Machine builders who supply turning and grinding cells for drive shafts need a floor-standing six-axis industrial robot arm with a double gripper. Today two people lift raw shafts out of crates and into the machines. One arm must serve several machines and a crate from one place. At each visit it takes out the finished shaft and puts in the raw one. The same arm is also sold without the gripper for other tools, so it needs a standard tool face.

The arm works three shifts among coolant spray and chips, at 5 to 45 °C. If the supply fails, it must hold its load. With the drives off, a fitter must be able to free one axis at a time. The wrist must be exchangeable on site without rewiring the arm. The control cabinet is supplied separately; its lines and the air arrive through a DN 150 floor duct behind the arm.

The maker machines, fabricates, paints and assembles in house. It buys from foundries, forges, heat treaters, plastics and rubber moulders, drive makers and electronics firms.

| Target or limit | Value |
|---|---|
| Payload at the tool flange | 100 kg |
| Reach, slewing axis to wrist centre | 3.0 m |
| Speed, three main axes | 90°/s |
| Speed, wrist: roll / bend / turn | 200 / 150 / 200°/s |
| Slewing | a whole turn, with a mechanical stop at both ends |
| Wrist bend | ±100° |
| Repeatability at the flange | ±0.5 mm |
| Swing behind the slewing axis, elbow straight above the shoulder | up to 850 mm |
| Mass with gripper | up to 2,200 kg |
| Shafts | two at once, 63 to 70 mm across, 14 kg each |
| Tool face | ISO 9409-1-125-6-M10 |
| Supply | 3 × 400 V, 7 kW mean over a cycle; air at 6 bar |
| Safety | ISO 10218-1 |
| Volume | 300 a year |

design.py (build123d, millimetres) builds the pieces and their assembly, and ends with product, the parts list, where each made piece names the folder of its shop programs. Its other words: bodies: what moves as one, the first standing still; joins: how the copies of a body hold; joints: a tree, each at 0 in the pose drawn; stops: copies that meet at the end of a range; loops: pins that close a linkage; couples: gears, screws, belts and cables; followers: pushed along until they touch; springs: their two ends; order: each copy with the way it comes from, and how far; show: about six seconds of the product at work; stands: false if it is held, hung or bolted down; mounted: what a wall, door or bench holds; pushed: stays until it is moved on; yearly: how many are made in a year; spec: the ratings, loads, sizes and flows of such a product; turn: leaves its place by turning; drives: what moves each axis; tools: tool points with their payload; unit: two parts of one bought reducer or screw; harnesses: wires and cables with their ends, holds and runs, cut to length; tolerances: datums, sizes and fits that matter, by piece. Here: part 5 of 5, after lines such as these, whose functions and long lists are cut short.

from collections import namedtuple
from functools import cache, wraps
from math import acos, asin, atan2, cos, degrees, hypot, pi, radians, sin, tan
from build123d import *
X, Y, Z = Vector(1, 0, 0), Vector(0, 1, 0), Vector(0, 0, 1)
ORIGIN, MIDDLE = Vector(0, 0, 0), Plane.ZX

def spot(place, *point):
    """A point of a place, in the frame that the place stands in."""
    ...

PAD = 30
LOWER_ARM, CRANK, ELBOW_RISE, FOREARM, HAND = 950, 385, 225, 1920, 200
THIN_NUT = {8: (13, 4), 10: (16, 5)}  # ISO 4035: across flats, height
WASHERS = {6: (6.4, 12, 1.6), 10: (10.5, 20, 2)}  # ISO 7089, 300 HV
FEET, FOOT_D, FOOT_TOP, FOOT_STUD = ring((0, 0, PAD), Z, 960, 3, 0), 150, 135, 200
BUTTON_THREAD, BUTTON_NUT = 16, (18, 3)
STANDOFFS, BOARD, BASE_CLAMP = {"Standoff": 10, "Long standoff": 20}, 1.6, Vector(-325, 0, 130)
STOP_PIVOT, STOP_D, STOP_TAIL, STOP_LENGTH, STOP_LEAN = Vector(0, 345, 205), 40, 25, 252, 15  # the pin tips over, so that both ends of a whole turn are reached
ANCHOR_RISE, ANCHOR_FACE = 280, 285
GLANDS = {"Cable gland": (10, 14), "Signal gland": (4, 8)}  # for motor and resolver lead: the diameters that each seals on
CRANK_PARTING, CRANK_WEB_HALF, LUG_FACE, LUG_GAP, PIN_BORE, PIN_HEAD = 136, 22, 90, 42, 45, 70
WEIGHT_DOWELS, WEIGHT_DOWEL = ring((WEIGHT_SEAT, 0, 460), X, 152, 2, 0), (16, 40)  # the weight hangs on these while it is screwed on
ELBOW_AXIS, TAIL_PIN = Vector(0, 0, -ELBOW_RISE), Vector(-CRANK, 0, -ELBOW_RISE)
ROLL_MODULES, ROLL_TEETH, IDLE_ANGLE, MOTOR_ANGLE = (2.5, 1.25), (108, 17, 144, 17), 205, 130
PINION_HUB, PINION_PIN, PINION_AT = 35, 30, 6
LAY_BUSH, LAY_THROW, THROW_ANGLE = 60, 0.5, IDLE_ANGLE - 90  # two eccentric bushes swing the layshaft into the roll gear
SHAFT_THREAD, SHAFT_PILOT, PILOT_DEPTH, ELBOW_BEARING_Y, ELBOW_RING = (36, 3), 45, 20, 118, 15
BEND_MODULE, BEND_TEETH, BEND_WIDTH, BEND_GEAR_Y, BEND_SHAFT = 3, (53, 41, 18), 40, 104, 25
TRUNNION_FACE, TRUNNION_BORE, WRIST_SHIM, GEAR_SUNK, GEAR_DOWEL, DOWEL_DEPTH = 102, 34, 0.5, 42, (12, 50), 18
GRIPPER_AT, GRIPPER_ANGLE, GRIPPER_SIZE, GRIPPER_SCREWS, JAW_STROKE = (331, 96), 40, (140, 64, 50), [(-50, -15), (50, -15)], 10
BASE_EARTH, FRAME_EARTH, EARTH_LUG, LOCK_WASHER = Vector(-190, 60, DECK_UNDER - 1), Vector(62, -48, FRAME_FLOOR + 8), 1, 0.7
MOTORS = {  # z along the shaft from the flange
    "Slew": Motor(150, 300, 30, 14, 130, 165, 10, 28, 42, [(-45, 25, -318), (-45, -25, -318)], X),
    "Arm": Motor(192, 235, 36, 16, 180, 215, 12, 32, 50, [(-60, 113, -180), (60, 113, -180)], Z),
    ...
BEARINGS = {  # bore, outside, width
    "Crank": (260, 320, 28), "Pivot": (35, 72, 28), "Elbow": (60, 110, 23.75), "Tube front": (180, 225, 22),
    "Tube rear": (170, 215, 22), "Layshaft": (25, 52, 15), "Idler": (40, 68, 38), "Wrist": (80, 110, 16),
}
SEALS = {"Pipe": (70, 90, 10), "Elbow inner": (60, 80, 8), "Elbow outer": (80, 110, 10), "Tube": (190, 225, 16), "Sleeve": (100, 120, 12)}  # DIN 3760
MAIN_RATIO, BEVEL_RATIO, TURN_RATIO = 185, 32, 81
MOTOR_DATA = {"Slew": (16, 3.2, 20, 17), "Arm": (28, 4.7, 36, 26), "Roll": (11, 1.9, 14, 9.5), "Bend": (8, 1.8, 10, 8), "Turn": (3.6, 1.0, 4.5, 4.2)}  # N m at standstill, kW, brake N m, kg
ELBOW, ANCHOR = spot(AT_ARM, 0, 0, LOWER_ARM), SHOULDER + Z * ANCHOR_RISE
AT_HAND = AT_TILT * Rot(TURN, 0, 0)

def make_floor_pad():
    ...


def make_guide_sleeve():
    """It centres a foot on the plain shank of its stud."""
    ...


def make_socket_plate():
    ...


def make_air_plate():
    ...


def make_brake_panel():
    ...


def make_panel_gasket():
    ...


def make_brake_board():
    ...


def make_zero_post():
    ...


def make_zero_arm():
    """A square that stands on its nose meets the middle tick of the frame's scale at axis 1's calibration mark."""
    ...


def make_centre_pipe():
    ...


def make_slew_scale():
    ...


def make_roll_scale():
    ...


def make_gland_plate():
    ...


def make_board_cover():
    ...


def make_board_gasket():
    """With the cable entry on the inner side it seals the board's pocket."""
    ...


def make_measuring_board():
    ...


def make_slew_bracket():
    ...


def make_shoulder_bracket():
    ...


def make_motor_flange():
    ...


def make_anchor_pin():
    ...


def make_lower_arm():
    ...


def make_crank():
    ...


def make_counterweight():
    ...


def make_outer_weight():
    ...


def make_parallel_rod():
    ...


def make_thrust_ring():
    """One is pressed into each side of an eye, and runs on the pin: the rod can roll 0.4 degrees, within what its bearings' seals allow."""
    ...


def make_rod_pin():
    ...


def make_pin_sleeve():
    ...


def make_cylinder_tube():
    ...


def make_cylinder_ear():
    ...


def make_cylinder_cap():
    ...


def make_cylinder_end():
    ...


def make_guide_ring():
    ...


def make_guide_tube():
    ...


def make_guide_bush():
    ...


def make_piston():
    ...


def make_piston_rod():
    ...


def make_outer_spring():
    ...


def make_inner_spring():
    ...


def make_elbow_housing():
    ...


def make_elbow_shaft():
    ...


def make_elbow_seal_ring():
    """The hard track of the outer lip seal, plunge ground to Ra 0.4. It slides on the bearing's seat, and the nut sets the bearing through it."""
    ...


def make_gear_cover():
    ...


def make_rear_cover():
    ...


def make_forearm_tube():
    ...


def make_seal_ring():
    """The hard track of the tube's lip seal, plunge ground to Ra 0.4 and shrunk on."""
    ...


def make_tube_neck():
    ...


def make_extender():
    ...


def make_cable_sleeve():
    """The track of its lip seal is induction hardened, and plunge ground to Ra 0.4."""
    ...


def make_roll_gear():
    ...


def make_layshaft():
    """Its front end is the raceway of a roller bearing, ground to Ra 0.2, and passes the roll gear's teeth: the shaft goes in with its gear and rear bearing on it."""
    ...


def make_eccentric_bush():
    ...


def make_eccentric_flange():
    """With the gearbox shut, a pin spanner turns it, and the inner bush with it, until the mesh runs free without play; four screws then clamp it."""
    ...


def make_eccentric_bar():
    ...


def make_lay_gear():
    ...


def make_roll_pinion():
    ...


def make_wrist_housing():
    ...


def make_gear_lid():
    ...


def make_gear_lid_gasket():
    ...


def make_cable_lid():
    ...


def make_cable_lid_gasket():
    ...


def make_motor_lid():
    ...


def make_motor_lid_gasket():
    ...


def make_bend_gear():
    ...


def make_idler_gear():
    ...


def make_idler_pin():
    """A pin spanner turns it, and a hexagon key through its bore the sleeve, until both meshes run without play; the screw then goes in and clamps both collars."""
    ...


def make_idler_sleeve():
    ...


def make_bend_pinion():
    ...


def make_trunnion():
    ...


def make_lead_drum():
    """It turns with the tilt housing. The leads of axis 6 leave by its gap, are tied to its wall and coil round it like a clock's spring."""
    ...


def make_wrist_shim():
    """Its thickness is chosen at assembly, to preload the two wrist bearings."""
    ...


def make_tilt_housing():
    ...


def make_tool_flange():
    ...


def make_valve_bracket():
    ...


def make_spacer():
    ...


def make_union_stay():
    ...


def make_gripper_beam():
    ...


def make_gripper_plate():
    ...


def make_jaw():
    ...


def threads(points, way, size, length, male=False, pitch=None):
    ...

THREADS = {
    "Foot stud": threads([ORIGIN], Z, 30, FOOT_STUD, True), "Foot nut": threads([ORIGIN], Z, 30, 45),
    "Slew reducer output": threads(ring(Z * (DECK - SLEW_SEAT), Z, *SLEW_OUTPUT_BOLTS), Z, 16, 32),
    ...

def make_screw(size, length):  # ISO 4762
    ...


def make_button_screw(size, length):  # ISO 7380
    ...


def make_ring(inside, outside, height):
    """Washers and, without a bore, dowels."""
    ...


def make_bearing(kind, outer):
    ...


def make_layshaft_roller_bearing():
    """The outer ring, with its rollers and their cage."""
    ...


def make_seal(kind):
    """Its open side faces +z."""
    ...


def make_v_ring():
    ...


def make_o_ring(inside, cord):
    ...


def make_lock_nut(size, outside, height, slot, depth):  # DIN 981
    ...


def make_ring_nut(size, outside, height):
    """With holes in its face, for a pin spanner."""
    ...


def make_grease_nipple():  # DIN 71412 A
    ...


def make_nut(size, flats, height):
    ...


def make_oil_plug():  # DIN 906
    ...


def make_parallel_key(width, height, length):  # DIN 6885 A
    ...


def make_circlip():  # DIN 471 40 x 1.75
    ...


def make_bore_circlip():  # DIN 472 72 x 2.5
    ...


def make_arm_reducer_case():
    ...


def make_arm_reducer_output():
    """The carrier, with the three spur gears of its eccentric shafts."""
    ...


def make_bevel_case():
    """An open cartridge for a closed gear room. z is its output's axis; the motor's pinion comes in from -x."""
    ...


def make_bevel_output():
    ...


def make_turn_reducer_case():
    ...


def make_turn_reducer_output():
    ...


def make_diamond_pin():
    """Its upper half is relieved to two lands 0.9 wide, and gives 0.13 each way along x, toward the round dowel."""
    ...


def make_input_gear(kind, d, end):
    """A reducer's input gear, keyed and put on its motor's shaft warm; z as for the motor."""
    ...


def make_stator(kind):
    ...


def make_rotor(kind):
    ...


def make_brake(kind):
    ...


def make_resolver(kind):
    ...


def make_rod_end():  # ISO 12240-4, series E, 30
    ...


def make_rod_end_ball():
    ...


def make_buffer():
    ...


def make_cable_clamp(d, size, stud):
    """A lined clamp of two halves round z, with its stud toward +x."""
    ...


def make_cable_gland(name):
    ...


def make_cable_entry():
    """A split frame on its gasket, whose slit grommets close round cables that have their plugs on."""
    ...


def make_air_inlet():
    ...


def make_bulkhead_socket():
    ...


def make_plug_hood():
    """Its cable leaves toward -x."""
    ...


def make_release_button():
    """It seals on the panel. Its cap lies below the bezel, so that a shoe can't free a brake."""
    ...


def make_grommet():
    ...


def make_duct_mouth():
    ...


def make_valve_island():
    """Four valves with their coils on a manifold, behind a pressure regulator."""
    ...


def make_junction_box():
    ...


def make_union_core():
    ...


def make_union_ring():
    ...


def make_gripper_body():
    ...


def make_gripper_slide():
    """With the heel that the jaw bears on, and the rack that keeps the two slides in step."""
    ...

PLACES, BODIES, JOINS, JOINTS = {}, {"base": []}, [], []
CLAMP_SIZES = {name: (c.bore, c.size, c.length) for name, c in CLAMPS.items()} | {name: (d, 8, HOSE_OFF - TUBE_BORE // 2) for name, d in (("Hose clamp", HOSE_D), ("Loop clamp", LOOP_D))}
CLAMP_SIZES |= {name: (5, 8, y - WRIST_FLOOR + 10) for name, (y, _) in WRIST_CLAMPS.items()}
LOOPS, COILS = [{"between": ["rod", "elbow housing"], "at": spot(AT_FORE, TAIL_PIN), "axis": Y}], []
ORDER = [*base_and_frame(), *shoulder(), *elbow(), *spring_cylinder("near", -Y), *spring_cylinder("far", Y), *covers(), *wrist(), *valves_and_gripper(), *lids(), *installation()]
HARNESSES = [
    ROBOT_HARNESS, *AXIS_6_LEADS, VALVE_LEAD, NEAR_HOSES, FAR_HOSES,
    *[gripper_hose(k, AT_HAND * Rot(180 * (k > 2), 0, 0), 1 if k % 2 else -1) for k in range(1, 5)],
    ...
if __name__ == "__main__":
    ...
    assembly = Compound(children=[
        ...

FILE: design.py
        *[place * make_screw(16, 55) for place in PLACES["Screw M16x55"]],  # Screw M16x55
        PLACES["Centre pipe"][0] * make_centre_pipe(),  # Centre pipe-1
        *[place * make_screw(6, 20) for place in PLACES["Screw M6x20"]],  # Screw M6x20
        PLACES["Pipe seal"][0] * make_seal("Pipe"),  # Pipe seal-1
        PLACES["Slew motor stator"][0] * make_stator("Slew"),  # Slew motor stator-1
        PLACES["Slew motor brake"][0] * make_brake("Slew"),  # Slew motor brake-1
        PLACES["Slew motor resolver"][0] * make_resolver("Slew"),  # Slew motor resolver-1
        PLACES["Slew motor rotor"][0] * make_rotor("Slew"),  # Slew motor rotor-1
        PLACES["Slew input gear"][0] * make_input_gear("Slew", 42, 48),  # Slew input gear-1
        *[place * make_screw(10, 30) for place in PLACES["Screw M10x30"]],  # Screw M10x30
        PLACES["Slew bracket"][0] * make_slew_bracket(),  # Slew bracket-1
        *[place * make_screw(6, 16) for place in PLACES["Screw M6x16"]],  # Screw M6x16
        PLACES["Shoulder bracket"][0] * make_shoulder_bracket(),  # Shoulder bracket-1
        PLACES["Base clamp"][0] * make_cable_clamp(*CLAMP_SIZES["Base clamp"]),  # Base clamp-1
        *[place * make_nut(10, *THIN_NUT[10]) for place in PLACES["Lock nut M10"]],  # Lock nut M10
        PLACES["Slew clamp"][0] * make_cable_clamp(*CLAMP_SIZES["Slew clamp"]),  # Slew clamp-1
        PLACES["Shoulder clamp"][0] * make_cable_clamp(*CLAMP_SIZES["Shoulder clamp"]),  # Shoulder clamp-1
        *[place * make_buffer() for place in PLACES["Buffer"]],  # Buffer
        *[place * make_oil_plug() for place in PLACES["Oil plug"]],  # Oil plug
        *[place * make_ring(6.4, 11, LOCK_WASHER) for place in PLACES["Earth lock washer"]],  # Earth lock washer
        *[place * make_screw(6, 12) for place in PLACES["Earth screw"]],  # Earth screw
        PLACES["Zero post"][0] * make_zero_post(),  # Zero post-1
        PLACES["Zero arm"][0] * make_zero_arm(),  # Zero arm-1
        *[place * make_screw(8, 110) for place in PLACES["Screw M8x110"]],  # Screw M8x110
        *[place * make_screw(10, 25) for place in PLACES["Screw M10x25"]],  # Screw M10x25
        PLACES["Slew scale"][0] * make_slew_scale(),  # Slew scale-1
        *[place * make_screw(4, 8) for place in PLACES["Screw M4x8"]],  # Screw M4x8
        PLACES["Lower arm"][0] * make_lower_arm(),  # Lower arm-1
        PLACES["Lower arm clamp"][0] * make_cable_clamp(*CLAMP_SIZES["Lower arm clamp"]),  # Lower arm clamp-1
        PLACES["Fork clamp"][0] * make_cable_clamp(*CLAMP_SIZES["Fork clamp"]),  # Fork clamp-1
        PLACES["Crank"][0] * make_crank(),  # Crank-1
        PLACES["Crank bearing outer ring"][0] * make_bearing("Crank", True),  # Crank bearing outer ring-1
        PLACES["Crank bearing inner ring"][0] * make_bearing("Crank", False),  # Crank bearing inner ring-1
        *[place * make_arm_reducer_case() for place in PLACES["Arm reducer case"]],  # Arm reducer case
        *[place * make_arm_reducer_output() for place in PLACES["Arm reducer output"]],  # Arm reducer output
        *[place * make_v_ring() for place in PLACES["V-ring"]],  # V-ring
        *[place * make_screw(12, 35) for place in PLACES["Screw M12x35"]],  # Screw M12x35
        *[place * make_screw(16, 120) for place in PLACES["Screw M16x120"]],  # Screw M16x120
        *[place * make_o_ring(290, 3) for place in PLACES["Flange O-ring"]],  # Flange O-ring
        *[place * make_motor_flange() for place in PLACES["Motor flange"]],  # Motor flange
        *[place * make_stator("Arm") for place in PLACES["Arm motor stator"]],  # Arm motor stator
        *[place * make_brake("Arm") for place in PLACES["Arm motor brake"]],  # Arm motor brake
        *[place * make_resolver("Arm") for place in PLACES["Arm motor resolver"]],  # Arm motor resolver
        *[place * make_rotor("Arm") for place in PLACES["Arm motor rotor"]],  # Arm motor rotor
        *[place * make_input_gear("Arm", 44, 61) for place in PLACES["Arm input gear"]],  # Arm input gear
        *[place * make_anchor_pin() for place in PLACES["Anchor pin"]],  # Anchor pin
        PLACES["Parallel rod"][0] * make_parallel_rod(),  # Parallel rod-1
        *[place * make_bearing("Pivot", True) for place in PLACES["Pivot bearing outer ring"]],  # Pivot bearing outer ring
        *[place * make_bearing("Pivot", False) for place in PLACES["Pivot bearing inner ring"]],  # Pivot bearing inner ring
        *[place * make_bore_circlip() for place in PLACES["Bore circlip"]],  # Bore circlip
        *[place * make_thrust_ring() for place in PLACES["Thrust ring"]],  # Thrust ring
        *[place * make_grease_nipple() for place in PLACES["Grease nipple"]],  # Grease nipple
        PLACES["Forearm tube"][0] * make_forearm_tube(),  # Forearm tube-1
        PLACES["Tube neck"][0] * make_tube_neck(),  # Tube neck-1
        PLACES["Cable sleeve"][0] * make_cable_sleeve(),  # Cable sleeve-1
        PLACES["Tube clamp"][0] * make_cable_clamp(*CLAMP_SIZES["Tube clamp"]),  # Tube clamp-1
        PLACES["Seal ring"][0] * make_seal_ring(),  # Seal ring-1
        PLACES["Tube seal"][0] * make_seal("Tube"),  # Tube seal-1
        PLACES["Tube front bearing outer ring"][0] * make_bearing("Tube front", True),  # Tube front bearing outer ring-1
        PLACES["Tube front bearing inner ring"][0] * make_bearing("Tube front", False),  # Tube front bearing inner ring-1
        PLACES["Layshaft"][0] * make_layshaft(),  # Layshaft-1
        PLACES["Key"][0] * make_parallel_key(8, 7, 16),  # Key-1
        PLACES["Layshaft roller bearing"][0] * make_layshaft_roller_bearing(),  # Layshaft roller bearing-1
        PLACES["Layshaft bearing outer ring"][0] * make_bearing("Layshaft", True),  # Layshaft bearing outer ring-1
        PLACES["Layshaft bearing inner ring"][0] * make_bearing("Layshaft", False),  # Layshaft bearing inner ring-1
        PLACES["Elbow housing"][0] * make_elbow_housing(),  # Elbow housing-1
        PLACES["Grommet"][0] * make_grommet(),  # Grommet-1
        PLACES["Eccentric bush"][0] * make_eccentric_bush(),  # Eccentric bush-1
        PLACES["Eccentric flange"][0] * make_eccentric_flange(),  # Eccentric flange-1
        PLACES["Eccentric bar"][0] * make_eccentric_bar(),  # Eccentric bar-1
        PLACES["Eccentric O-ring"][0] * make_o_ring(LAY_BUSH, 2),  # Eccentric O-ring-1
        *[place * make_ring(*WASHERS[6]) for place in PLACES["Washer M6"]],  # Washer M6
        PLACES["Elbow clamp"][0] * make_cable_clamp(*CLAMP_SIZES["Elbow clamp"]),  # Elbow clamp-1
        *[place * make_nut(8, *THIN_NUT[8]) for place in PLACES["Lock nut M8"]],  # Lock nut M8
        PLACES["Tube rear bearing outer ring"][0] * make_bearing("Tube rear", True),  # Tube rear bearing outer ring-1
        PLACES["Tube rear bearing inner ring"][0] * make_bearing("Tube rear", False),  # Tube rear bearing inner ring-1
        PLACES["Tube key"][0] * make_parallel_key(10, 8, 28),  # Tube key-1
        PLACES["Roll gear"][0] * make_roll_gear(),  # Roll gear-1
        PLACES["Tube nut"][0] * make_ring_nut(165, 196, 16),  # Tube nut-1
        PLACES["Lay gear"][0] * make_lay_gear(),  # Lay gear-1
        *[place * make_ring(0, 6, 20) for place in PLACES["Dowel 6x20"]],  # Dowel 6x20
        *[place * make_diamond_pin() for place in PLACES["Diamond pin"]],  # Diamond pin
        PLACES["Sleeve seal"][0] * make_seal("Sleeve"),  # Sleeve seal-1
        PLACES["Gear cover"][0] * make_gear_cover(),  # Gear cover-1
        *[place * make_screw(6, 25) for place in PLACES["Screw M6x25"]],  # Screw M6x25
        PLACES["Rear clamp"][0] * make_cable_clamp(*CLAMP_SIZES["Rear clamp"]),  # Rear clamp-1
        PLACES["Roll motor stator"][0] * make_stator("Roll"),  # Roll motor stator-1
        PLACES["Roll motor brake"][0] * make_brake("Roll"),  # Roll motor brake-1
        PLACES["Roll motor resolver"][0] * make_resolver("Roll"),  # Roll motor resolver-1
        PLACES["Roll motor rotor"][0] * make_rotor("Roll"),  # Roll motor rotor-1
        PLACES["Roll pinion"][0] * make_roll_pinion(),  # Roll pinion-1
        PLACES["Pinion pin"][0] * make_ring(0, 5, PINION_HUB),  # Pinion pin-1
        *[place * make_screw(8, 20) for place in PLACES["Screw M8x20"]],  # Screw M8x20
        *[place * make_rod_pin() for place in PLACES["Rod pin"]],  # Rod pin
        *[place * make_pin_sleeve() for place in PLACES["Pin sleeve"]],  # Pin sleeve
        *[place * make_elbow_shaft() for place in PLACES["Elbow shaft"]],  # Elbow shaft
        *[place * make_seal("Elbow inner") for place in PLACES["Elbow inner seal"]],  # Elbow inner seal
        *[place * make_bearing("Elbow", True) for place in PLACES["Elbow bearing outer ring"]],  # Elbow bearing outer ring
        *[place * make_bearing("Elbow", False) for place in PLACES["Elbow bearing inner ring"]],  # Elbow bearing inner ring
        *[place * make_lock_nut(60, 80, 11, 7, 3) for place in PLACES["Elbow nut"]],  # Elbow nut
        *[place * make_elbow_seal_ring() for place in PLACES["Elbow seal ring"]],  # Elbow seal ring
        *[place * make_seal("Elbow outer") for place in PLACES["Elbow outer seal"]],  # Elbow outer seal
        PLACES["Counterweight"][0] * make_counterweight(),  # Counterweight-1
        PLACES["Outer weight"][0] * make_outer_weight(),  # Outer weight-1
        *[place * make_ring(0, *WEIGHT_DOWEL) for place in PLACES["Weight dowel"]],  # Weight dowel
        *[place * make_screw(20, 80) for place in PLACES["Screw M20x80"]],  # Screw M20x80
        *[place * make_screw(20, 140) for place in PLACES["Screw M20x140"]],  # Screw M20x140
        *[place * make_piston_rod() for place in PLACES["Piston rod"]],  # Piston rod
        *[place * make_piston() for place in PLACES["Piston"]],  # Piston
        *[place * make_cylinder_cap() for place in PLACES["Cylinder cap"]],  # Cylinder cap
        *[place * make_cylinder_ear() for place in PLACES["Cylinder ear"]],  # Cylinder ear
        *[place * make_guide_tube() for place in PLACES["Guide tube"]],  # Guide tube
        *[place * make_guide_bush() for place in PLACES["Guide bush"]],  # Guide bush
        *[place * make_cylinder_tube() for place in PLACES["Cylinder tube"]],  # Cylinder tube
        *[place * make_cylinder_end() for place in PLACES["Cylinder end"]],  # Cylinder end
        *[place * make_outer_spring() for place in PLACES["Outer spring"]],  # Outer spring
        *[place * make_inner_spring() for place in PLACES["Inner spring"]],  # Inner spring
        *[place * make_guide_ring() for place in PLACES["Guide ring"]],  # Guide ring
        *[place * make_rod_end() for place in PLACES["Rod end"]],  # Rod end
        *[place * make_rod_end_ball() for place in PLACES["Rod end ball"]],  # Rod end ball
        *[place * make_ring(13.5, 44, 4) for place in PLACES["End washer"]],  # End washer
        *[place * make_screw(12, 25) for place in PLACES["Screw M12x25"]],  # Screw M12x25
        PLACES["Turn reducer case"][0] * make_turn_reducer_case(),  # Turn reducer case-1
        PLACES["Turn reducer output"][0] * make_turn_reducer_output(),  # Turn reducer output-1
        PLACES["Turn motor stator"][0] * make_stator("Turn"),  # Turn motor stator-1
        PLACES["Turn motor brake"][0] * make_brake("Turn"),  # Turn motor brake-1
        PLACES["Turn motor resolver"][0] * make_resolver("Turn"),  # Turn motor resolver-1
        PLACES["Turn motor rotor"][0] * make_rotor("Turn"),  # Turn motor rotor-1
        PLACES["Turn input gear"][0] * make_input_gear("Turn", 27, 40),  # Turn input gear-1
        PLACES["Tilt housing"][0] * make_tilt_housing(),  # Tilt housing-1
        PLACES["Tool flange"][0] * make_tool_flange(),  # Tool flange-1
        PLACES["Idler gear"][0] * make_idler_gear(),  # Idler gear-1
        PLACES["Idler bearing outer ring"][0] * make_bearing("Idler", True),  # Idler bearing outer ring-1
        PLACES["Idler bearing inner ring"][0] * make_bearing("Idler", False),  # Idler bearing inner ring-1
        PLACES["Wrist housing"][0] * make_wrist_housing(),  # Wrist housing-1
        PLACES["Wrist clamp"][0] * make_cable_clamp(*CLAMP_SIZES["Wrist clamp"]),  # Wrist clamp-1
        PLACES["Long wrist clamp"][0] * make_cable_clamp(*CLAMP_SIZES["Long wrist clamp"]),  # Long wrist clamp-1
        PLACES["Lead drum"][0] * make_lead_drum(),  # Lead drum-1
        *[place * make_bearing("Wrist", True) for place in PLACES["Wrist bearing outer ring"]],  # Wrist bearing outer ring
        *[place * make_bearing("Wrist", False) for place in PLACES["Wrist bearing inner ring"]],  # Wrist bearing inner ring
        PLACES["Bend gear"][0] * make_bend_gear(),  # Bend gear-1
        *[place * make_ring(0, *GEAR_DOWEL) for place in PLACES["Gear dowel"]],  # Gear dowel
        *[place * make_screw(10, 50) for place in PLACES["Screw M10x50"]],  # Screw M10x50
        PLACES["Wrist shim"][0] * make_wrist_shim(),  # Wrist shim-1
        PLACES["Trunnion"][0] * make_trunnion(),  # Trunnion-1
        *[place * make_screw(10, 35) for place in PLACES["Screw M10x35"]],  # Screw M10x35
        PLACES["Bevel gear case"][0] * make_bevel_case(),  # Bevel gear case-1
        PLACES["Bevel gear output"][0] * make_bevel_output(),  # Bevel gear output-1
        PLACES["Bend pinion"][0] * make_bend_pinion(),  # Bend pinion-1
        PLACES["Idler sleeve"][0] * make_idler_sleeve(),  # Idler sleeve-1
        PLACES["Idler pin"][0] * make_idler_pin(),  # Idler pin-1
        PLACES["Circlip"][0] * make_circlip(),  # Circlip-1
        PLACES["Idler washer"][0] * make_ring(*WASHERS[10]),  # Idler washer-1
        PLACES["Bend motor stator"][0] * make_stator("Bend"),  # Bend motor stator-1
        PLACES["Bend motor brake"][0] * make_brake("Bend"),  # Bend motor brake-1
        PLACES["Bend motor resolver"][0] * make_resolver("Bend"),  # Bend motor resolver-1
        PLACES["Bend motor rotor"][0] * make_rotor("Bend"),  # Bend motor rotor-1
        PLACES["Bevel input gear"][0] * make_input_gear("Bend", 30, 58),  # Bevel input gear-1
        *[place * make_screw(8, 25) for place in PLACES["Screw M8x25"]],  # Screw M8x25
        PLACES["Gear lid gasket"][0] * make_gear_lid_gasket(),  # Gear lid gasket-1
        PLACES["Gear lid"][0] * make_gear_lid(),  # Gear lid-1
        *[place * make_button_screw(5, 12) for place in PLACES["Button screw M5x12"]],  # Button screw M5x12
        *[place * make_ring(0, 10, 20) for place in PLACES["Dowel 10x20"]],  # Dowel 10x20
        PLACES["Extender"][0] * make_extender(),  # Extender-1
        *[place * make_screw(10, 40) for place in PLACES["Screw M10x40"]],  # Screw M10x40
        *[place * make_ring(*WASHERS[10]) for place in PLACES["Flange washer"]],  # Flange washer
        PLACES["Air plate"][0] * make_air_plate(),  # Air plate-1
        PLACES["Air inlet"][0] * make_air_inlet(),  # Air inlet-1
        PLACES["Air inlet nut"][0] * make_nut(16, 19, 4),  # Air inlet nut-1
        PLACES["Socket plate"][0] * make_socket_plate(),  # Socket plate-1
        *[place * make_button_screw(6, 12) for place in PLACES["Button screw M6x12"]],  # Button screw M6x12
        PLACES["Power socket"][0] * make_bulkhead_socket(),  # Power socket-1
        PLACES["Signal socket"][0] * make_bulkhead_socket(),  # Signal socket-1
        *[place * make_gland_plate() for place in PLACES["Gland plate"]],  # Gland plate
        *[place * make_cable_gland("Cable gland") for place in PLACES["Cable gland"]],  # Cable gland
        *[place * make_cable_gland("Signal gland") for place in PLACES["Signal gland"]],  # Signal gland
        *[place * make_nut(20, 24, 3) for place in PLACES["Gland nut"]],  # Gland nut
        PLACES["Cable entry"][0] * make_cable_entry(),  # Cable entry-1
        *[place * make_screw(5, 30) for place in PLACES["Screw M5x30"]],  # Screw M5x30
        PLACES["Brake board"][0] * make_brake_board(),  # Brake board-1
        *[place * make_release_button() for place in PLACES["Release button"]],  # Release button
        *[place * make_nut(BUTTON_THREAD, *BUTTON_NUT) for place in PLACES["Button nut"]],  # Button nut
        *[place * make_nut(3, 5.5, STANDOFFS["Long standoff"]) for place in PLACES["Long standoff"]],  # Long standoff
        *[place * make_nut(3, 5.5, STANDOFFS["Standoff"]) for place in PLACES["Standoff"]],  # Standoff
        *[place * make_screw(3, 6) for place in PLACES["Screw M3x6"]],  # Screw M3x6
        PLACES["Brake panel"][0] * make_brake_panel(),  # Brake panel-1
        PLACES["Panel gasket"][0] * make_panel_gasket(),  # Panel gasket-1
        *[place * make_screw(3, 8) for place in PLACES["Screw M3x8"]],  # Screw M3x8
        PLACES["Board gasket"][0] * make_board_gasket(),  # Board gasket-1
        PLACES["Measuring board"][0] * make_measuring_board(),  # Measuring board-1
        PLACES["Board cover"][0] * make_board_cover(),  # Board cover-1
        PLACES["Power plug"][0] * make_plug_hood(),  # Power plug-1
        PLACES["Signal plug"][0] * make_plug_hood(),  # Signal plug-1
        PLACES["Valve bracket"][0] * make_valve_bracket(),  # Valve bracket-1
        PLACES["Valve island"][0] * make_valve_island(),  # Valve island-1
        PLACES["Junction box"][0] * make_junction_box(),  # Junction box-1
        PLACES["Roll scale"][0] * make_roll_scale(),  # Roll scale-1
        *[place * make_spacer() for place in PLACES["Spacer"]],  # Spacer
        *[place * make_screw(6, 35) for place in PLACES["Screw M6x35"]],  # Screw M6x35
        *[place * make_cable_clamp(*CLAMP_SIZES["Hose clamp"]) for place in PLACES["Hose clamp"]],  # Hose clamp
        *[place * make_cable_clamp(*CLAMP_SIZES["Loop clamp"]) for place in PLACES["Loop clamp"]],  # Loop clamp
        PLACES["Hose post"][0] * make_cable_clamp(*CLAMP_SIZES["Hose post"]),  # Hose post-1
        PLACES["Loop post"][0] * make_cable_clamp(*CLAMP_SIZES["Loop post"]),  # Loop post-1
        PLACES["Union core"][0] * make_union_core(),  # Union core-1
        PLACES["Union ring"][0] * make_union_ring(),  # Union ring-1
        PLACES["Union stay"][0] * make_union_stay(),  # Union stay-1
        PLACES["Screw M6x12"][0] * make_screw(6, 12),  # Screw M6x12-1
        PLACES["Gripper beam"][0] * make_gripper_beam(),  # Gripper beam-1
        *[place * make_screw(10, 90) for place in PLACES["Screw M10x90"]],  # Screw M10x90
        *[place * make_gripper_plate() for place in PLACES["Gripper plate"]],  # Gripper plate
        *[place * make_gripper_body() for place in PLACES["Gripper body"]],  # Gripper body
        *[place * make_gripper_slide() for place in PLACES["Gripper slide"]],  # Gripper slide
        *[place * make_jaw() for place in PLACES["Jaw"]],  # Jaw
        *[place * make_screw(6, 30) for place in PLACES["Screw M6x30"]],  # Screw M6x30
        PLACES["Rear cover"][0] * make_rear_cover(),  # Rear cover-1
        PLACES["Cable lid gasket"][0] * make_cable_lid_gasket(),  # Cable lid gasket-1
        PLACES["Motor lid gasket"][0] * make_motor_lid_gasket(),  # Motor lid gasket-1
        PLACES["Cable lid"][0] * make_cable_lid(),  # Cable lid-1
        PLACES["Motor lid"][0] * make_motor_lid(),  # Motor lid-1
        *[place * make_guide_sleeve() for place in PLACES["Guide sleeve"]],  # Guide sleeve
        *[place * make_floor_pad() for place in PLACES["Floor pad"]],  # Floor pad
        *[place * make_ring(0, 30, FOOT_STUD) for place in PLACES["Foot stud"]],  # Foot stud
        *[place * make_ring(31, 56, 4) for place in PLACES["Foot washer"]],  # Foot washer
        *[place * make_nut(30, 46, 45) for place in PLACES["Foot nut"]],  # Foot nut
        PLACES["Duct mouth"][0] * make_duct_mouth(),  # Duct mouth-1
    ])

WHITE, BLACK = "#ebe6d8 paint", "#17181a paint"
IRON, CAST_ALLOY, S235, S355, DC01, C45, ALLOY_STEEL, GEAR_STEEL, ALUMINIUM = (
    "ductile iron", "aluminium A356", "mild steel S235", "structural steel S355", "steel DC01", "steel C45", "alloy steel 42CrMo4", "case-hardening steel 16MnCr5", "aluminium 6061-T6")
MADE = [  # material, finish, pieces
    (IRON, WHITE, ["Base", "Frame", "Lower arm", "Crank", "Parallel rod", "Elbow housing"]),
    (IRON, BLACK, ["Tilt housing"]), ("cast iron", WHITE, ["Counterweight", "Outer weight"]),
    (CAST_ALLOY, WHITE, ["Motor flange", "Rear cover", "Extender", "Wrist housing"]),
    (S235, BLACK, ["Floor pad", "Valve bracket", "Cam band", "Brake panel"]),
    (S235, WHITE, ["Socket plate", "Air plate", "Gland plate", "Board cover", "Zero arm", "Gear lid", "Cable lid", "Motor lid"]),
    (S355, "zinc steel", ["Slew bracket", "Shoulder bracket"]), (S235, "#1f5c9e paint", ["Union stay"]),
    (S355, WHITE, ["Cylinder tube", "Cylinder ear", "Cylinder cap", "Cylinder end", "Forearm tube", "Tube neck"]),
    (S355, "steel", ["Guide tube", "Piston"]), (S355, "chrome", ["Piston rod", "Centre pipe"]),
    (C45, "blackened steel", ["Guide sleeve", "Tool flange"]), (C45, "steel", ["Eccentric bush", "Cable sleeve"]), (ALLOY_STEEL, "ground steel", ["Seal ring"]), (C45, "#8f8a62 zinc steel", ["Zero post"]),
    (ALLOY_STEEL, "blackened steel", ["Stop pin", "Anchor pin", "Elbow shaft", "Idler pin", "Trunnion", "Jaw"]), (ALLOY_STEEL, WHITE, ["Rod pin", "Pin sleeve"]),
    (GEAR_STEEL, "steel", ["Roll gear", "Layshaft", "Lay gear", "Roll pinion", "Bend gear", "Idler gear", "Bend pinion"]),
    (ALUMINIUM, WHITE, ["Gear cover"]), (ALUMINIUM, "#857c6c anodised aluminium", ["Gripper beam", "Gripper plate"]), (ALUMINIUM, "aluminium", ["Spacer"]),
    (DC01, "blackened steel", ["Slew scale"]), ("stainless steel 304", "stainless steel", ["Roll scale", "Wrist shim", "Slew shim"]),
    ("phosphor bronze", "bronze", ["Guide ring", "Guide bush"]), ("spring steel", "blackened steel", ["Outer spring", "Inner spring"]),
    ("rubber NBR", "black rubber", ["Board gasket", "Panel gasket", "Gear lid gasket", "Cable lid gasket", "Motor lid gasket"]), ("FR4", "green plastic", ["Measuring board", "Brake board"]),
    (C45, "blackened steel", ["Eccentric flange", "Eccentric bar"]), (ALLOY_STEEL, "ground steel", ["Elbow seal ring", "Idler sleeve"]), ("PA12", "black plastic", ["Lead drum"]), ("acetal (POM)", "white plastic", ["Thrust ring"]),
]


def bought(name, what, kg=None, finish="steel", material="steel"):
    entry = {"bought": what, "finish": finish, "material": material}
    return {name: {**entry, **({"grams": round(kg * 1000)} if kg else {}), **({"threads": THREADS[name]} if THREADS.get(name) else {})}}


def bought_unit(what, parts, finish="steel", material="steel"):
    return {k: v for name, kg in parts.items() for k, v in bought(name, what, kg, finish, material).items()}


BEARING_DATA = {"Crank": ("sealed ball bearing 61852", 4.8), "Pivot": ("sealed spherical roller bearing BS2-2207-2RS/C3", 0.52), "Elbow": ("taper roller bearing, series 302", 0.88),
                "Tube front": ("ball bearing 61836", 2), "Tube rear": ("ball bearing 61834", 1.9), "Layshaft": ("ball bearing 6205", 0.13),
                "Idler": ("double row full complement cylindrical roller bearing NNF 5008 C3, static 116 kN", 0.56), "Wrist": ("sealed angular ball bearing 71916", 0.37)}
PIECES = {name: {"folder": name.lower().replace(" ", "_"), "material": material, "finish": finish} for material, finish, names in MADE for name in names}
SCREWED_TOGETHER = {
    "Floor pad": threads([ORIGIN], Z, 30, PAD),
    "Elbow housing": [t for way in (Y, -Y) for t in threads([ELBOW_AXIS + way * (LUG_FACE - PILOT_DEPTH)], -way, SHAFT_THREAD[0], 42, pitch=SHAFT_THREAD[1])],
    "Elbow shaft": threads([ORIGIN], Z, SHAFT_THREAD[0], 36, True, SHAFT_THREAD[1]),
    "Frame": [t for way in (Y, -Y) for t in threads([ANCHOR + way * ANCHOR_FACE], -way, 30, 58, pitch=2)], "Anchor pin": threads([ORIGIN], Z, 30, 42, True, 2),
}
for name, planned in SCREWED_TOGETHER.items():
    PIECES[name]["threads"] = planned
for kind, (torque, power, brake, kg) in MOTOR_DATA.items():
    shares = {f"{kind} motor {part}": kg * share for part, share in (("stator", 0.64), ("rotor", 0.23), ("brake", 0.12), ("resolver", 0.007))}
    PIECES |= bought_unit(f"AC servo motor {MOTORS[kind].square} square, {torque} N m, {power} kW, 3000 rpm, with resolver and 24 V spring brake {brake} N m", shares, BLACK)
for kind, (what, kg) in BEARING_DATA.items():
    PIECES |= bought_unit("{}, {} x {} x {}".format(what, *BEARINGS[kind]), {f"{kind} bearing {side} ring": kg / 2 for side in ("outer", "inner")}, "ground steel", "bearing steel 100Cr6")
for kind, sizes in SEALS.items():
    PIECES |= bought(f"{kind} seal", "rotary shaft seal {} x {} x {}, type AS with dust lip, nbr".format(*sizes), sizes[1] ** 2 / 170000, "black rubber", "rubber NBR")
for name, (d, size, stud) in CLAMP_SIZES.items():
    THREADS[name] = threads([X * stud], -X, size, stud - d / 2 - 4.5, True)
    PIECES |= bought(name, f"rubber-lined cable clamp {d} on an M{size} stud {stud} long, 8.8", None, "zinc steel")
for name, sizes in GLANDS.items():
    PIECES |= bought(name, "cable gland M20 x 1.5 for {} to {} mm, IP68".format(*sizes), 0.015, "black plastic", "PA6")
for size in THIN_NUT:
    PIECES[f"Lock nut M{size}"] = {"bought": f"ISO4035 M{size}", "finish": "zinc steel"}
PAINTED_OVER, PLATED = ("M10x40", "M5x12", "M6x12", "M6x25"), ("M12x35", "M12x25", "M8x12", "M6x35", "M4x8", "M3x6", "M3x8")
for name in PLACES:
    kind, _, size = name.rpartition(" ")
    if kind in ("Screw", "Button screw"):
        PIECES[name] = {"bought": f"{'ISO4762' if kind == 'Screw' else 'ISO7380'} {size}", "finish": WHITE if size in PAINTED_OVER else "zinc steel" if size in PLATED else "blackened steel"}
PIECES |= {
    **bought_unit("sealed crossed roller slewing bearing 360 x 580 x 55, static 900 kN", {"Slewing bearing outer ring": 31, "Slewing bearing inner ring": 27}, "#a9adb3 steel"),
    **bought_unit(f"hollow cycloidal reducer {MAIN_RATIO}:1, 2450 N m", {"Slew reducer case": 22, "Slew reducer output": 33, "Slew input gear": 0.3}),
    **bought_unit(f"cycloidal reducer {MAIN_RATIO}:1 with main bearings, 4400 N m", {"Arm reducer case": 30, "Arm reducer output": 38, "Arm input gear": 0.4}, "#9d9cab steel"),
    **bought_unit(f"bevel planetary gearbox {BEVEL_RATIO}:1, 240 N m, cartridge", {"Bevel gear case": 3.4, "Bevel gear output": 2.2, "Bevel input gear": 0.2}),
    **bought_unit(f"cycloidal reducer {TURN_RATIO}:1 with main bearings, 245 N m", {"Turn reducer case": 2.6, "Turn reducer output": 2.3, "Turn input gear": 0.1}, "blackened steel"),

    **bought_unit("rod end 30, M30x2 male", {"Rod end": 0.75, "Rod end ball": 0.08}, "blackened steel"),
    **bought_unit("pneumatic parallel gripper actuator, four pistons of 25, two in tandem to each slide, 6 bar, double acting, with a spring that keeps the grip without air, slides in step by rack", {"Gripper body": 1.3, "Gripper slide": 0.2}, "#857c6c anodised aluminium", "aluminium"),
    **bought_unit("rotary union, 4 air ways, for ISO 9409-1-125", {"Union core": 2.6, "Union ring": 0.6}, "black anodised aluminium", "aluminium"),
    **bought_unit("heavy-duty connector 16 B, modular, 8 poles 40 A and 20 poles 16 A, 500 V, latched", {"Power socket": 0.25, "Power plug": 0.4}, "#d9d6c8 paint", "aluminium"),
    **bought_unit("heavy-duty connector 16 B, 16 poles, latched", {"Signal socket": 0.25, "Signal plug": 0.4}, "#3c4046 paint", "aluminium"),
    **bought("V-ring", "V-ring 275 L", 0.04, "black rubber", "rubber NBR"), "Flange O-ring": {"bought": "ORING 290x3"}, "Pipe O-ring": {"bought": "ORING 69x3"}, "Eccentric O-ring": {"bought": "ORING 60x2"},
    **bought("Layshaft roller bearing", "cylindrical roller bearing without inner ring RNU 205 E, 31.5 x 52 x 15, static 27 kN", 0.1, "ground steel", "bearing steel 100Cr6"),
    **bought("Elbow nut", "slotted lock nut DIN981 KM12, M60x2", 0.17), **bought("Tube nut", "locking ring nut M165x2", 1.1),
    **bought("Foot stud", "stud DIN938 M30x170, 8.8", None, "blackened steel"), **bought("Foot nut", "high nut DIN6330 M30", None, "blackened steel"), **bought("Foot washer", "washer 31 x 56 x 4", None, "blackened steel"),
    **bought("End washer", "washer DIN440 13.5 x 44 x 4", None, "blackened steel"), **bought("Key", "parallel key DIN6885 A 8 x 7 x 16, steel C45"),
    **bought("Tube key", "parallel key DIN6885 A 10 x 8 x 28, steel C45"),
    "Circlip": {"bought": "shaft circlip DIN 471 40 x 1.75, groove 37.5 x 1.85", "finish": "blackened steel", "material": "spring steel", "flexible": True},
    "Bore circlip": {"bought": "bore circlip DIN 472 72 x 2.5, groove 75 x 2.65", "finish": "blackened steel", "material": "spring steel", "flexible": True},
    "Flange washer": {"bought": "ISO7089 M10", "finish": WHITE}, "Idler washer": {"bought": "ISO7089 M10"}, "Washer M6": {"bought": "ISO7089 M6", "finish": "zinc steel"}, "Weight dowel": {"bought": "ISO2338 16x40"},
    **bought("Gear dowel", "dowel pin with extraction thread DIN7979 12 x 50, m6, hardened", None, "ground steel"),
    "Earth screw": {"bought": "ISO4762 M6x12", "finish": "zinc steel"}, **bought("Earth lock washer", "serrated lock washer DIN6798 A 6.4", None, "zinc steel"),
    "Dowel 6x20": {"bought": "ISO2338 6x20"}, "Dowel 10x20": {"bought": "ISO2338 10x20"}, "Pinion pin": {"bought": "ISO2338 5x35"},
    **bought("Stop dowel", "dowel pin with extraction thread DIN7979 16 x 100, m6, hardened", None, "ground steel"),
    **bought("Diamond pin", "diamond locating pin 6 x 20, head 5.95, hardened", None, "ground steel"), **bought("Oil plug", "taper screw plug DIN906 M10x1", None, "zinc steel"),
    **bought("Buffer", "stop buffer 50 x 30 of solid polyurethane 92 Shore A, M10 stud, 55 kN and 300 J at 12 mm", 0.11, "black rubber", "polyurethane rubber"),
    **bought("Grease nipple", "grease nipple DIN71412 A M6", None, "zinc steel"),
    **bought("Cable entry", "split cable entry frame for a 16 B cut-out, IP65, with gasket, one single and three twin grommets", 0.09, "black plastic", "PA6"),
    **bought("Grommet", "open rubber grommet for a 40 hole", 0.008, "black rubber", "rubber NBR"),
    **bought("Gland nut", "gland lock nut M20 x 1.5", None, "nickel-plated", "brass"),
    **bought_unit("push-in bulkhead fitting for 8 mm hose, M16x1", {"Air inlet": 0.05, "Air inlet nut": 0.005}, "nickel-plated", "brass"),
    **bought("Standoff", "hexagon standoff M3 x 10, tapped through", 0.002, "brass", "brass"), **bought("Long standoff", "hexagon standoff M3 x 20, tapped through", 0.004, "brass", "brass"),
    **bought_unit("sealed panel push button switch M16x1 with board pins, momentary, IP67, 24 V 3 A", {"Release button": 0.012, "Button nut": 0.001}, "black anodised aluminium", "aluminium"),
    **bought("Valve island", "valve island with regulator, four 3/2 solenoid valves 24 V 2 W", 3.2, "#8d949c anodised aluminium", "aluminium"),
    **bought("Junction box", "junction box 200 x 124 x 62 with terminals", 1, "#b4b4b8 paint", "aluminium"),
    **bought("Duct mouth", "PVC duct socket DN150", 0.5, "#d4541e plastic", "PVC"),
}

product = {
    "name": "Six-axis industrial robot arm",
    "yearly": 300,
    "pieces": PIECES,
    "bodies": BODIES,
    "joins": JOINS,
    "joints": JOINTS,
    "loops": LOOPS,
    "stops": [{"joint": "stop pin", "at": at, "between": ["Stop pin-1", "Base-1"]} for at in (0, 2 * STOP_LEAN)],
    "followers": [{"joint": "stop pin", "between": ["Stop pin-1", "Frame-1"], "pushed": True}],
    "springs": COILS,
    "couples": [
        {"follows": "slew rotor", "drive": "slew", "ratio": MAIN_RATIO, "between": ["Slew input gear-1", "Slew reducer output-1"], "unit": True},
        {"follows": "shoulder rotor", "drive": "shoulder", "ratio": -MAIN_RATIO, "between": ["Arm input gear-1", "Arm reducer output-1"], "unit": True},
        {"follows": "crank rotor", "drive": "crank", "ratio": MAIN_RATIO, "between": ["Arm input gear-2", "Arm reducer output-2"], "unit": True},
        {"follows": "layshaft", "drive": "roll", "ratio": -ROLL_TEETH[0] / ROLL_TEETH[1], "between": ["Layshaft-1", "Roll gear-1"]},
        {"follows": "roll rotor", "drive": "layshaft", "ratio": ROLL_TEETH[2] / ROLL_TEETH[3], "between": ["Roll pinion-1", "Lay gear-1"]},
        {"follows": "idler", "drive": "bend", "ratio": -BEND_TEETH[0] / BEND_TEETH[1], "between": ["Idler gear-1", "Bend gear-1"]},
        {"follows": "bend pinion", "drive": "idler", "ratio": -BEND_TEETH[1] / BEND_TEETH[2], "between": ["Bend pinion-1", "Idler gear-1"]},
        {"follows": "bend rotor", "drive": "bend pinion", "ratio": BEVEL_RATIO, "between": ["Bevel input gear-1", "Bevel gear output-1"], "unit": True},
        {"follows": "turn rotor", "drive": "turn", "ratio": TURN_RATIO, "between": ["Turn input gear-1", "Turn reducer output-1"], "unit": True},
        *[{"follows": f"jaw {k}b", "drive": f"jaw {k}a", "ratio": 1, "between": [f"Gripper slide-{2 * k}", f"Gripper slide-{2 * k - 1}"], "unit": True} for k in range(1, 5)],
    ],
    "drives": [  # with 100 kg, axis 2 holds 1,750 N m at most and axis 3 2,250: the rod leads the forearm's moment to the crank, and springs and counterweight take the rest
        *[{"joint": joint, "by": [f"{kind} motor stator-{k}", f"{kind} motor rotor-{k}"], "rated": rated, "peak": peak, "speed": speed, "brake": True}
          for joint, kind, k, rated, peak, speed in (("slew", "Slew", 1, 2300, 4900, 90), ("shoulder", "Arm", 1, 4200, 10000, 90), ("crank", "Arm", 2, 4200, 10000, 90),
                                                     ("roll", "Roll", 1, 560, 1300, 200), ("bend", "Bend", 1, 650, 1400, 150), ("turn", "Turn", 1, 230, 600, 200))],
        *[{"joint": f"jaw {k}a", "by": [f"Gripper body-{k}", f"Gripper slide-{2 * k - 1}"], "rated": 1100, "peak": 1170, "speed": 100} for k in range(1, 5)],
    ],
    "tools": [{"on": "Tool flange-1", "at": spot(AT_HAND, HAND, 0, 0), "payload_kg": 100}],  # at the flange; this gripper takes two shafts of 16 kg
    "harnesses": HARNESSES,
    "order": ORDER,
    "show": [
        {"move": {"jaw 2a": JAW_STROKE, "jaw 3a": JAW_STROKE}, "seconds": 0.3},
        {"move": {"shoulder": 15, "crank": -50, "bend": 50}, "seconds": 1},
        {"move": {"slew": -110, "roll": 90, "bend": -30, "turn": 90}, "seconds": 1.6},
        {"move": {"shoulder": 50, "crank": -35, "roll": 0, "bend": -25, "turn": 180}, "seconds": 1.1},
        {"move": {"jaw 2a": 0, "jaw 3a": 0, "jaw 1a": JAW_STROKE, "jaw 4a": JAW_STROKE}, "seconds": 0.3},
        {"move": {"slew": 0, "shoulder": 0, "crank": 0, "bend": 0, "turn": 0}, "seconds": 1.8},
        {"move": {"jaw 1a": 0, "jaw 4a": 0}, "seconds": 0.3},
    ],
    "tolerances": {"together": [["Bend gear", "Tilt housing"]]},
    "stands": False,
    "mounted": ["Floor pad-1", "Floor pad-2", "Floor pad-3", "Duct mouth-1"],
    "spec": {"grams": 1950000, "volts": 400, "watts": 7000, "mates": [["Tool flange-1", "PCD 125"]]},
}
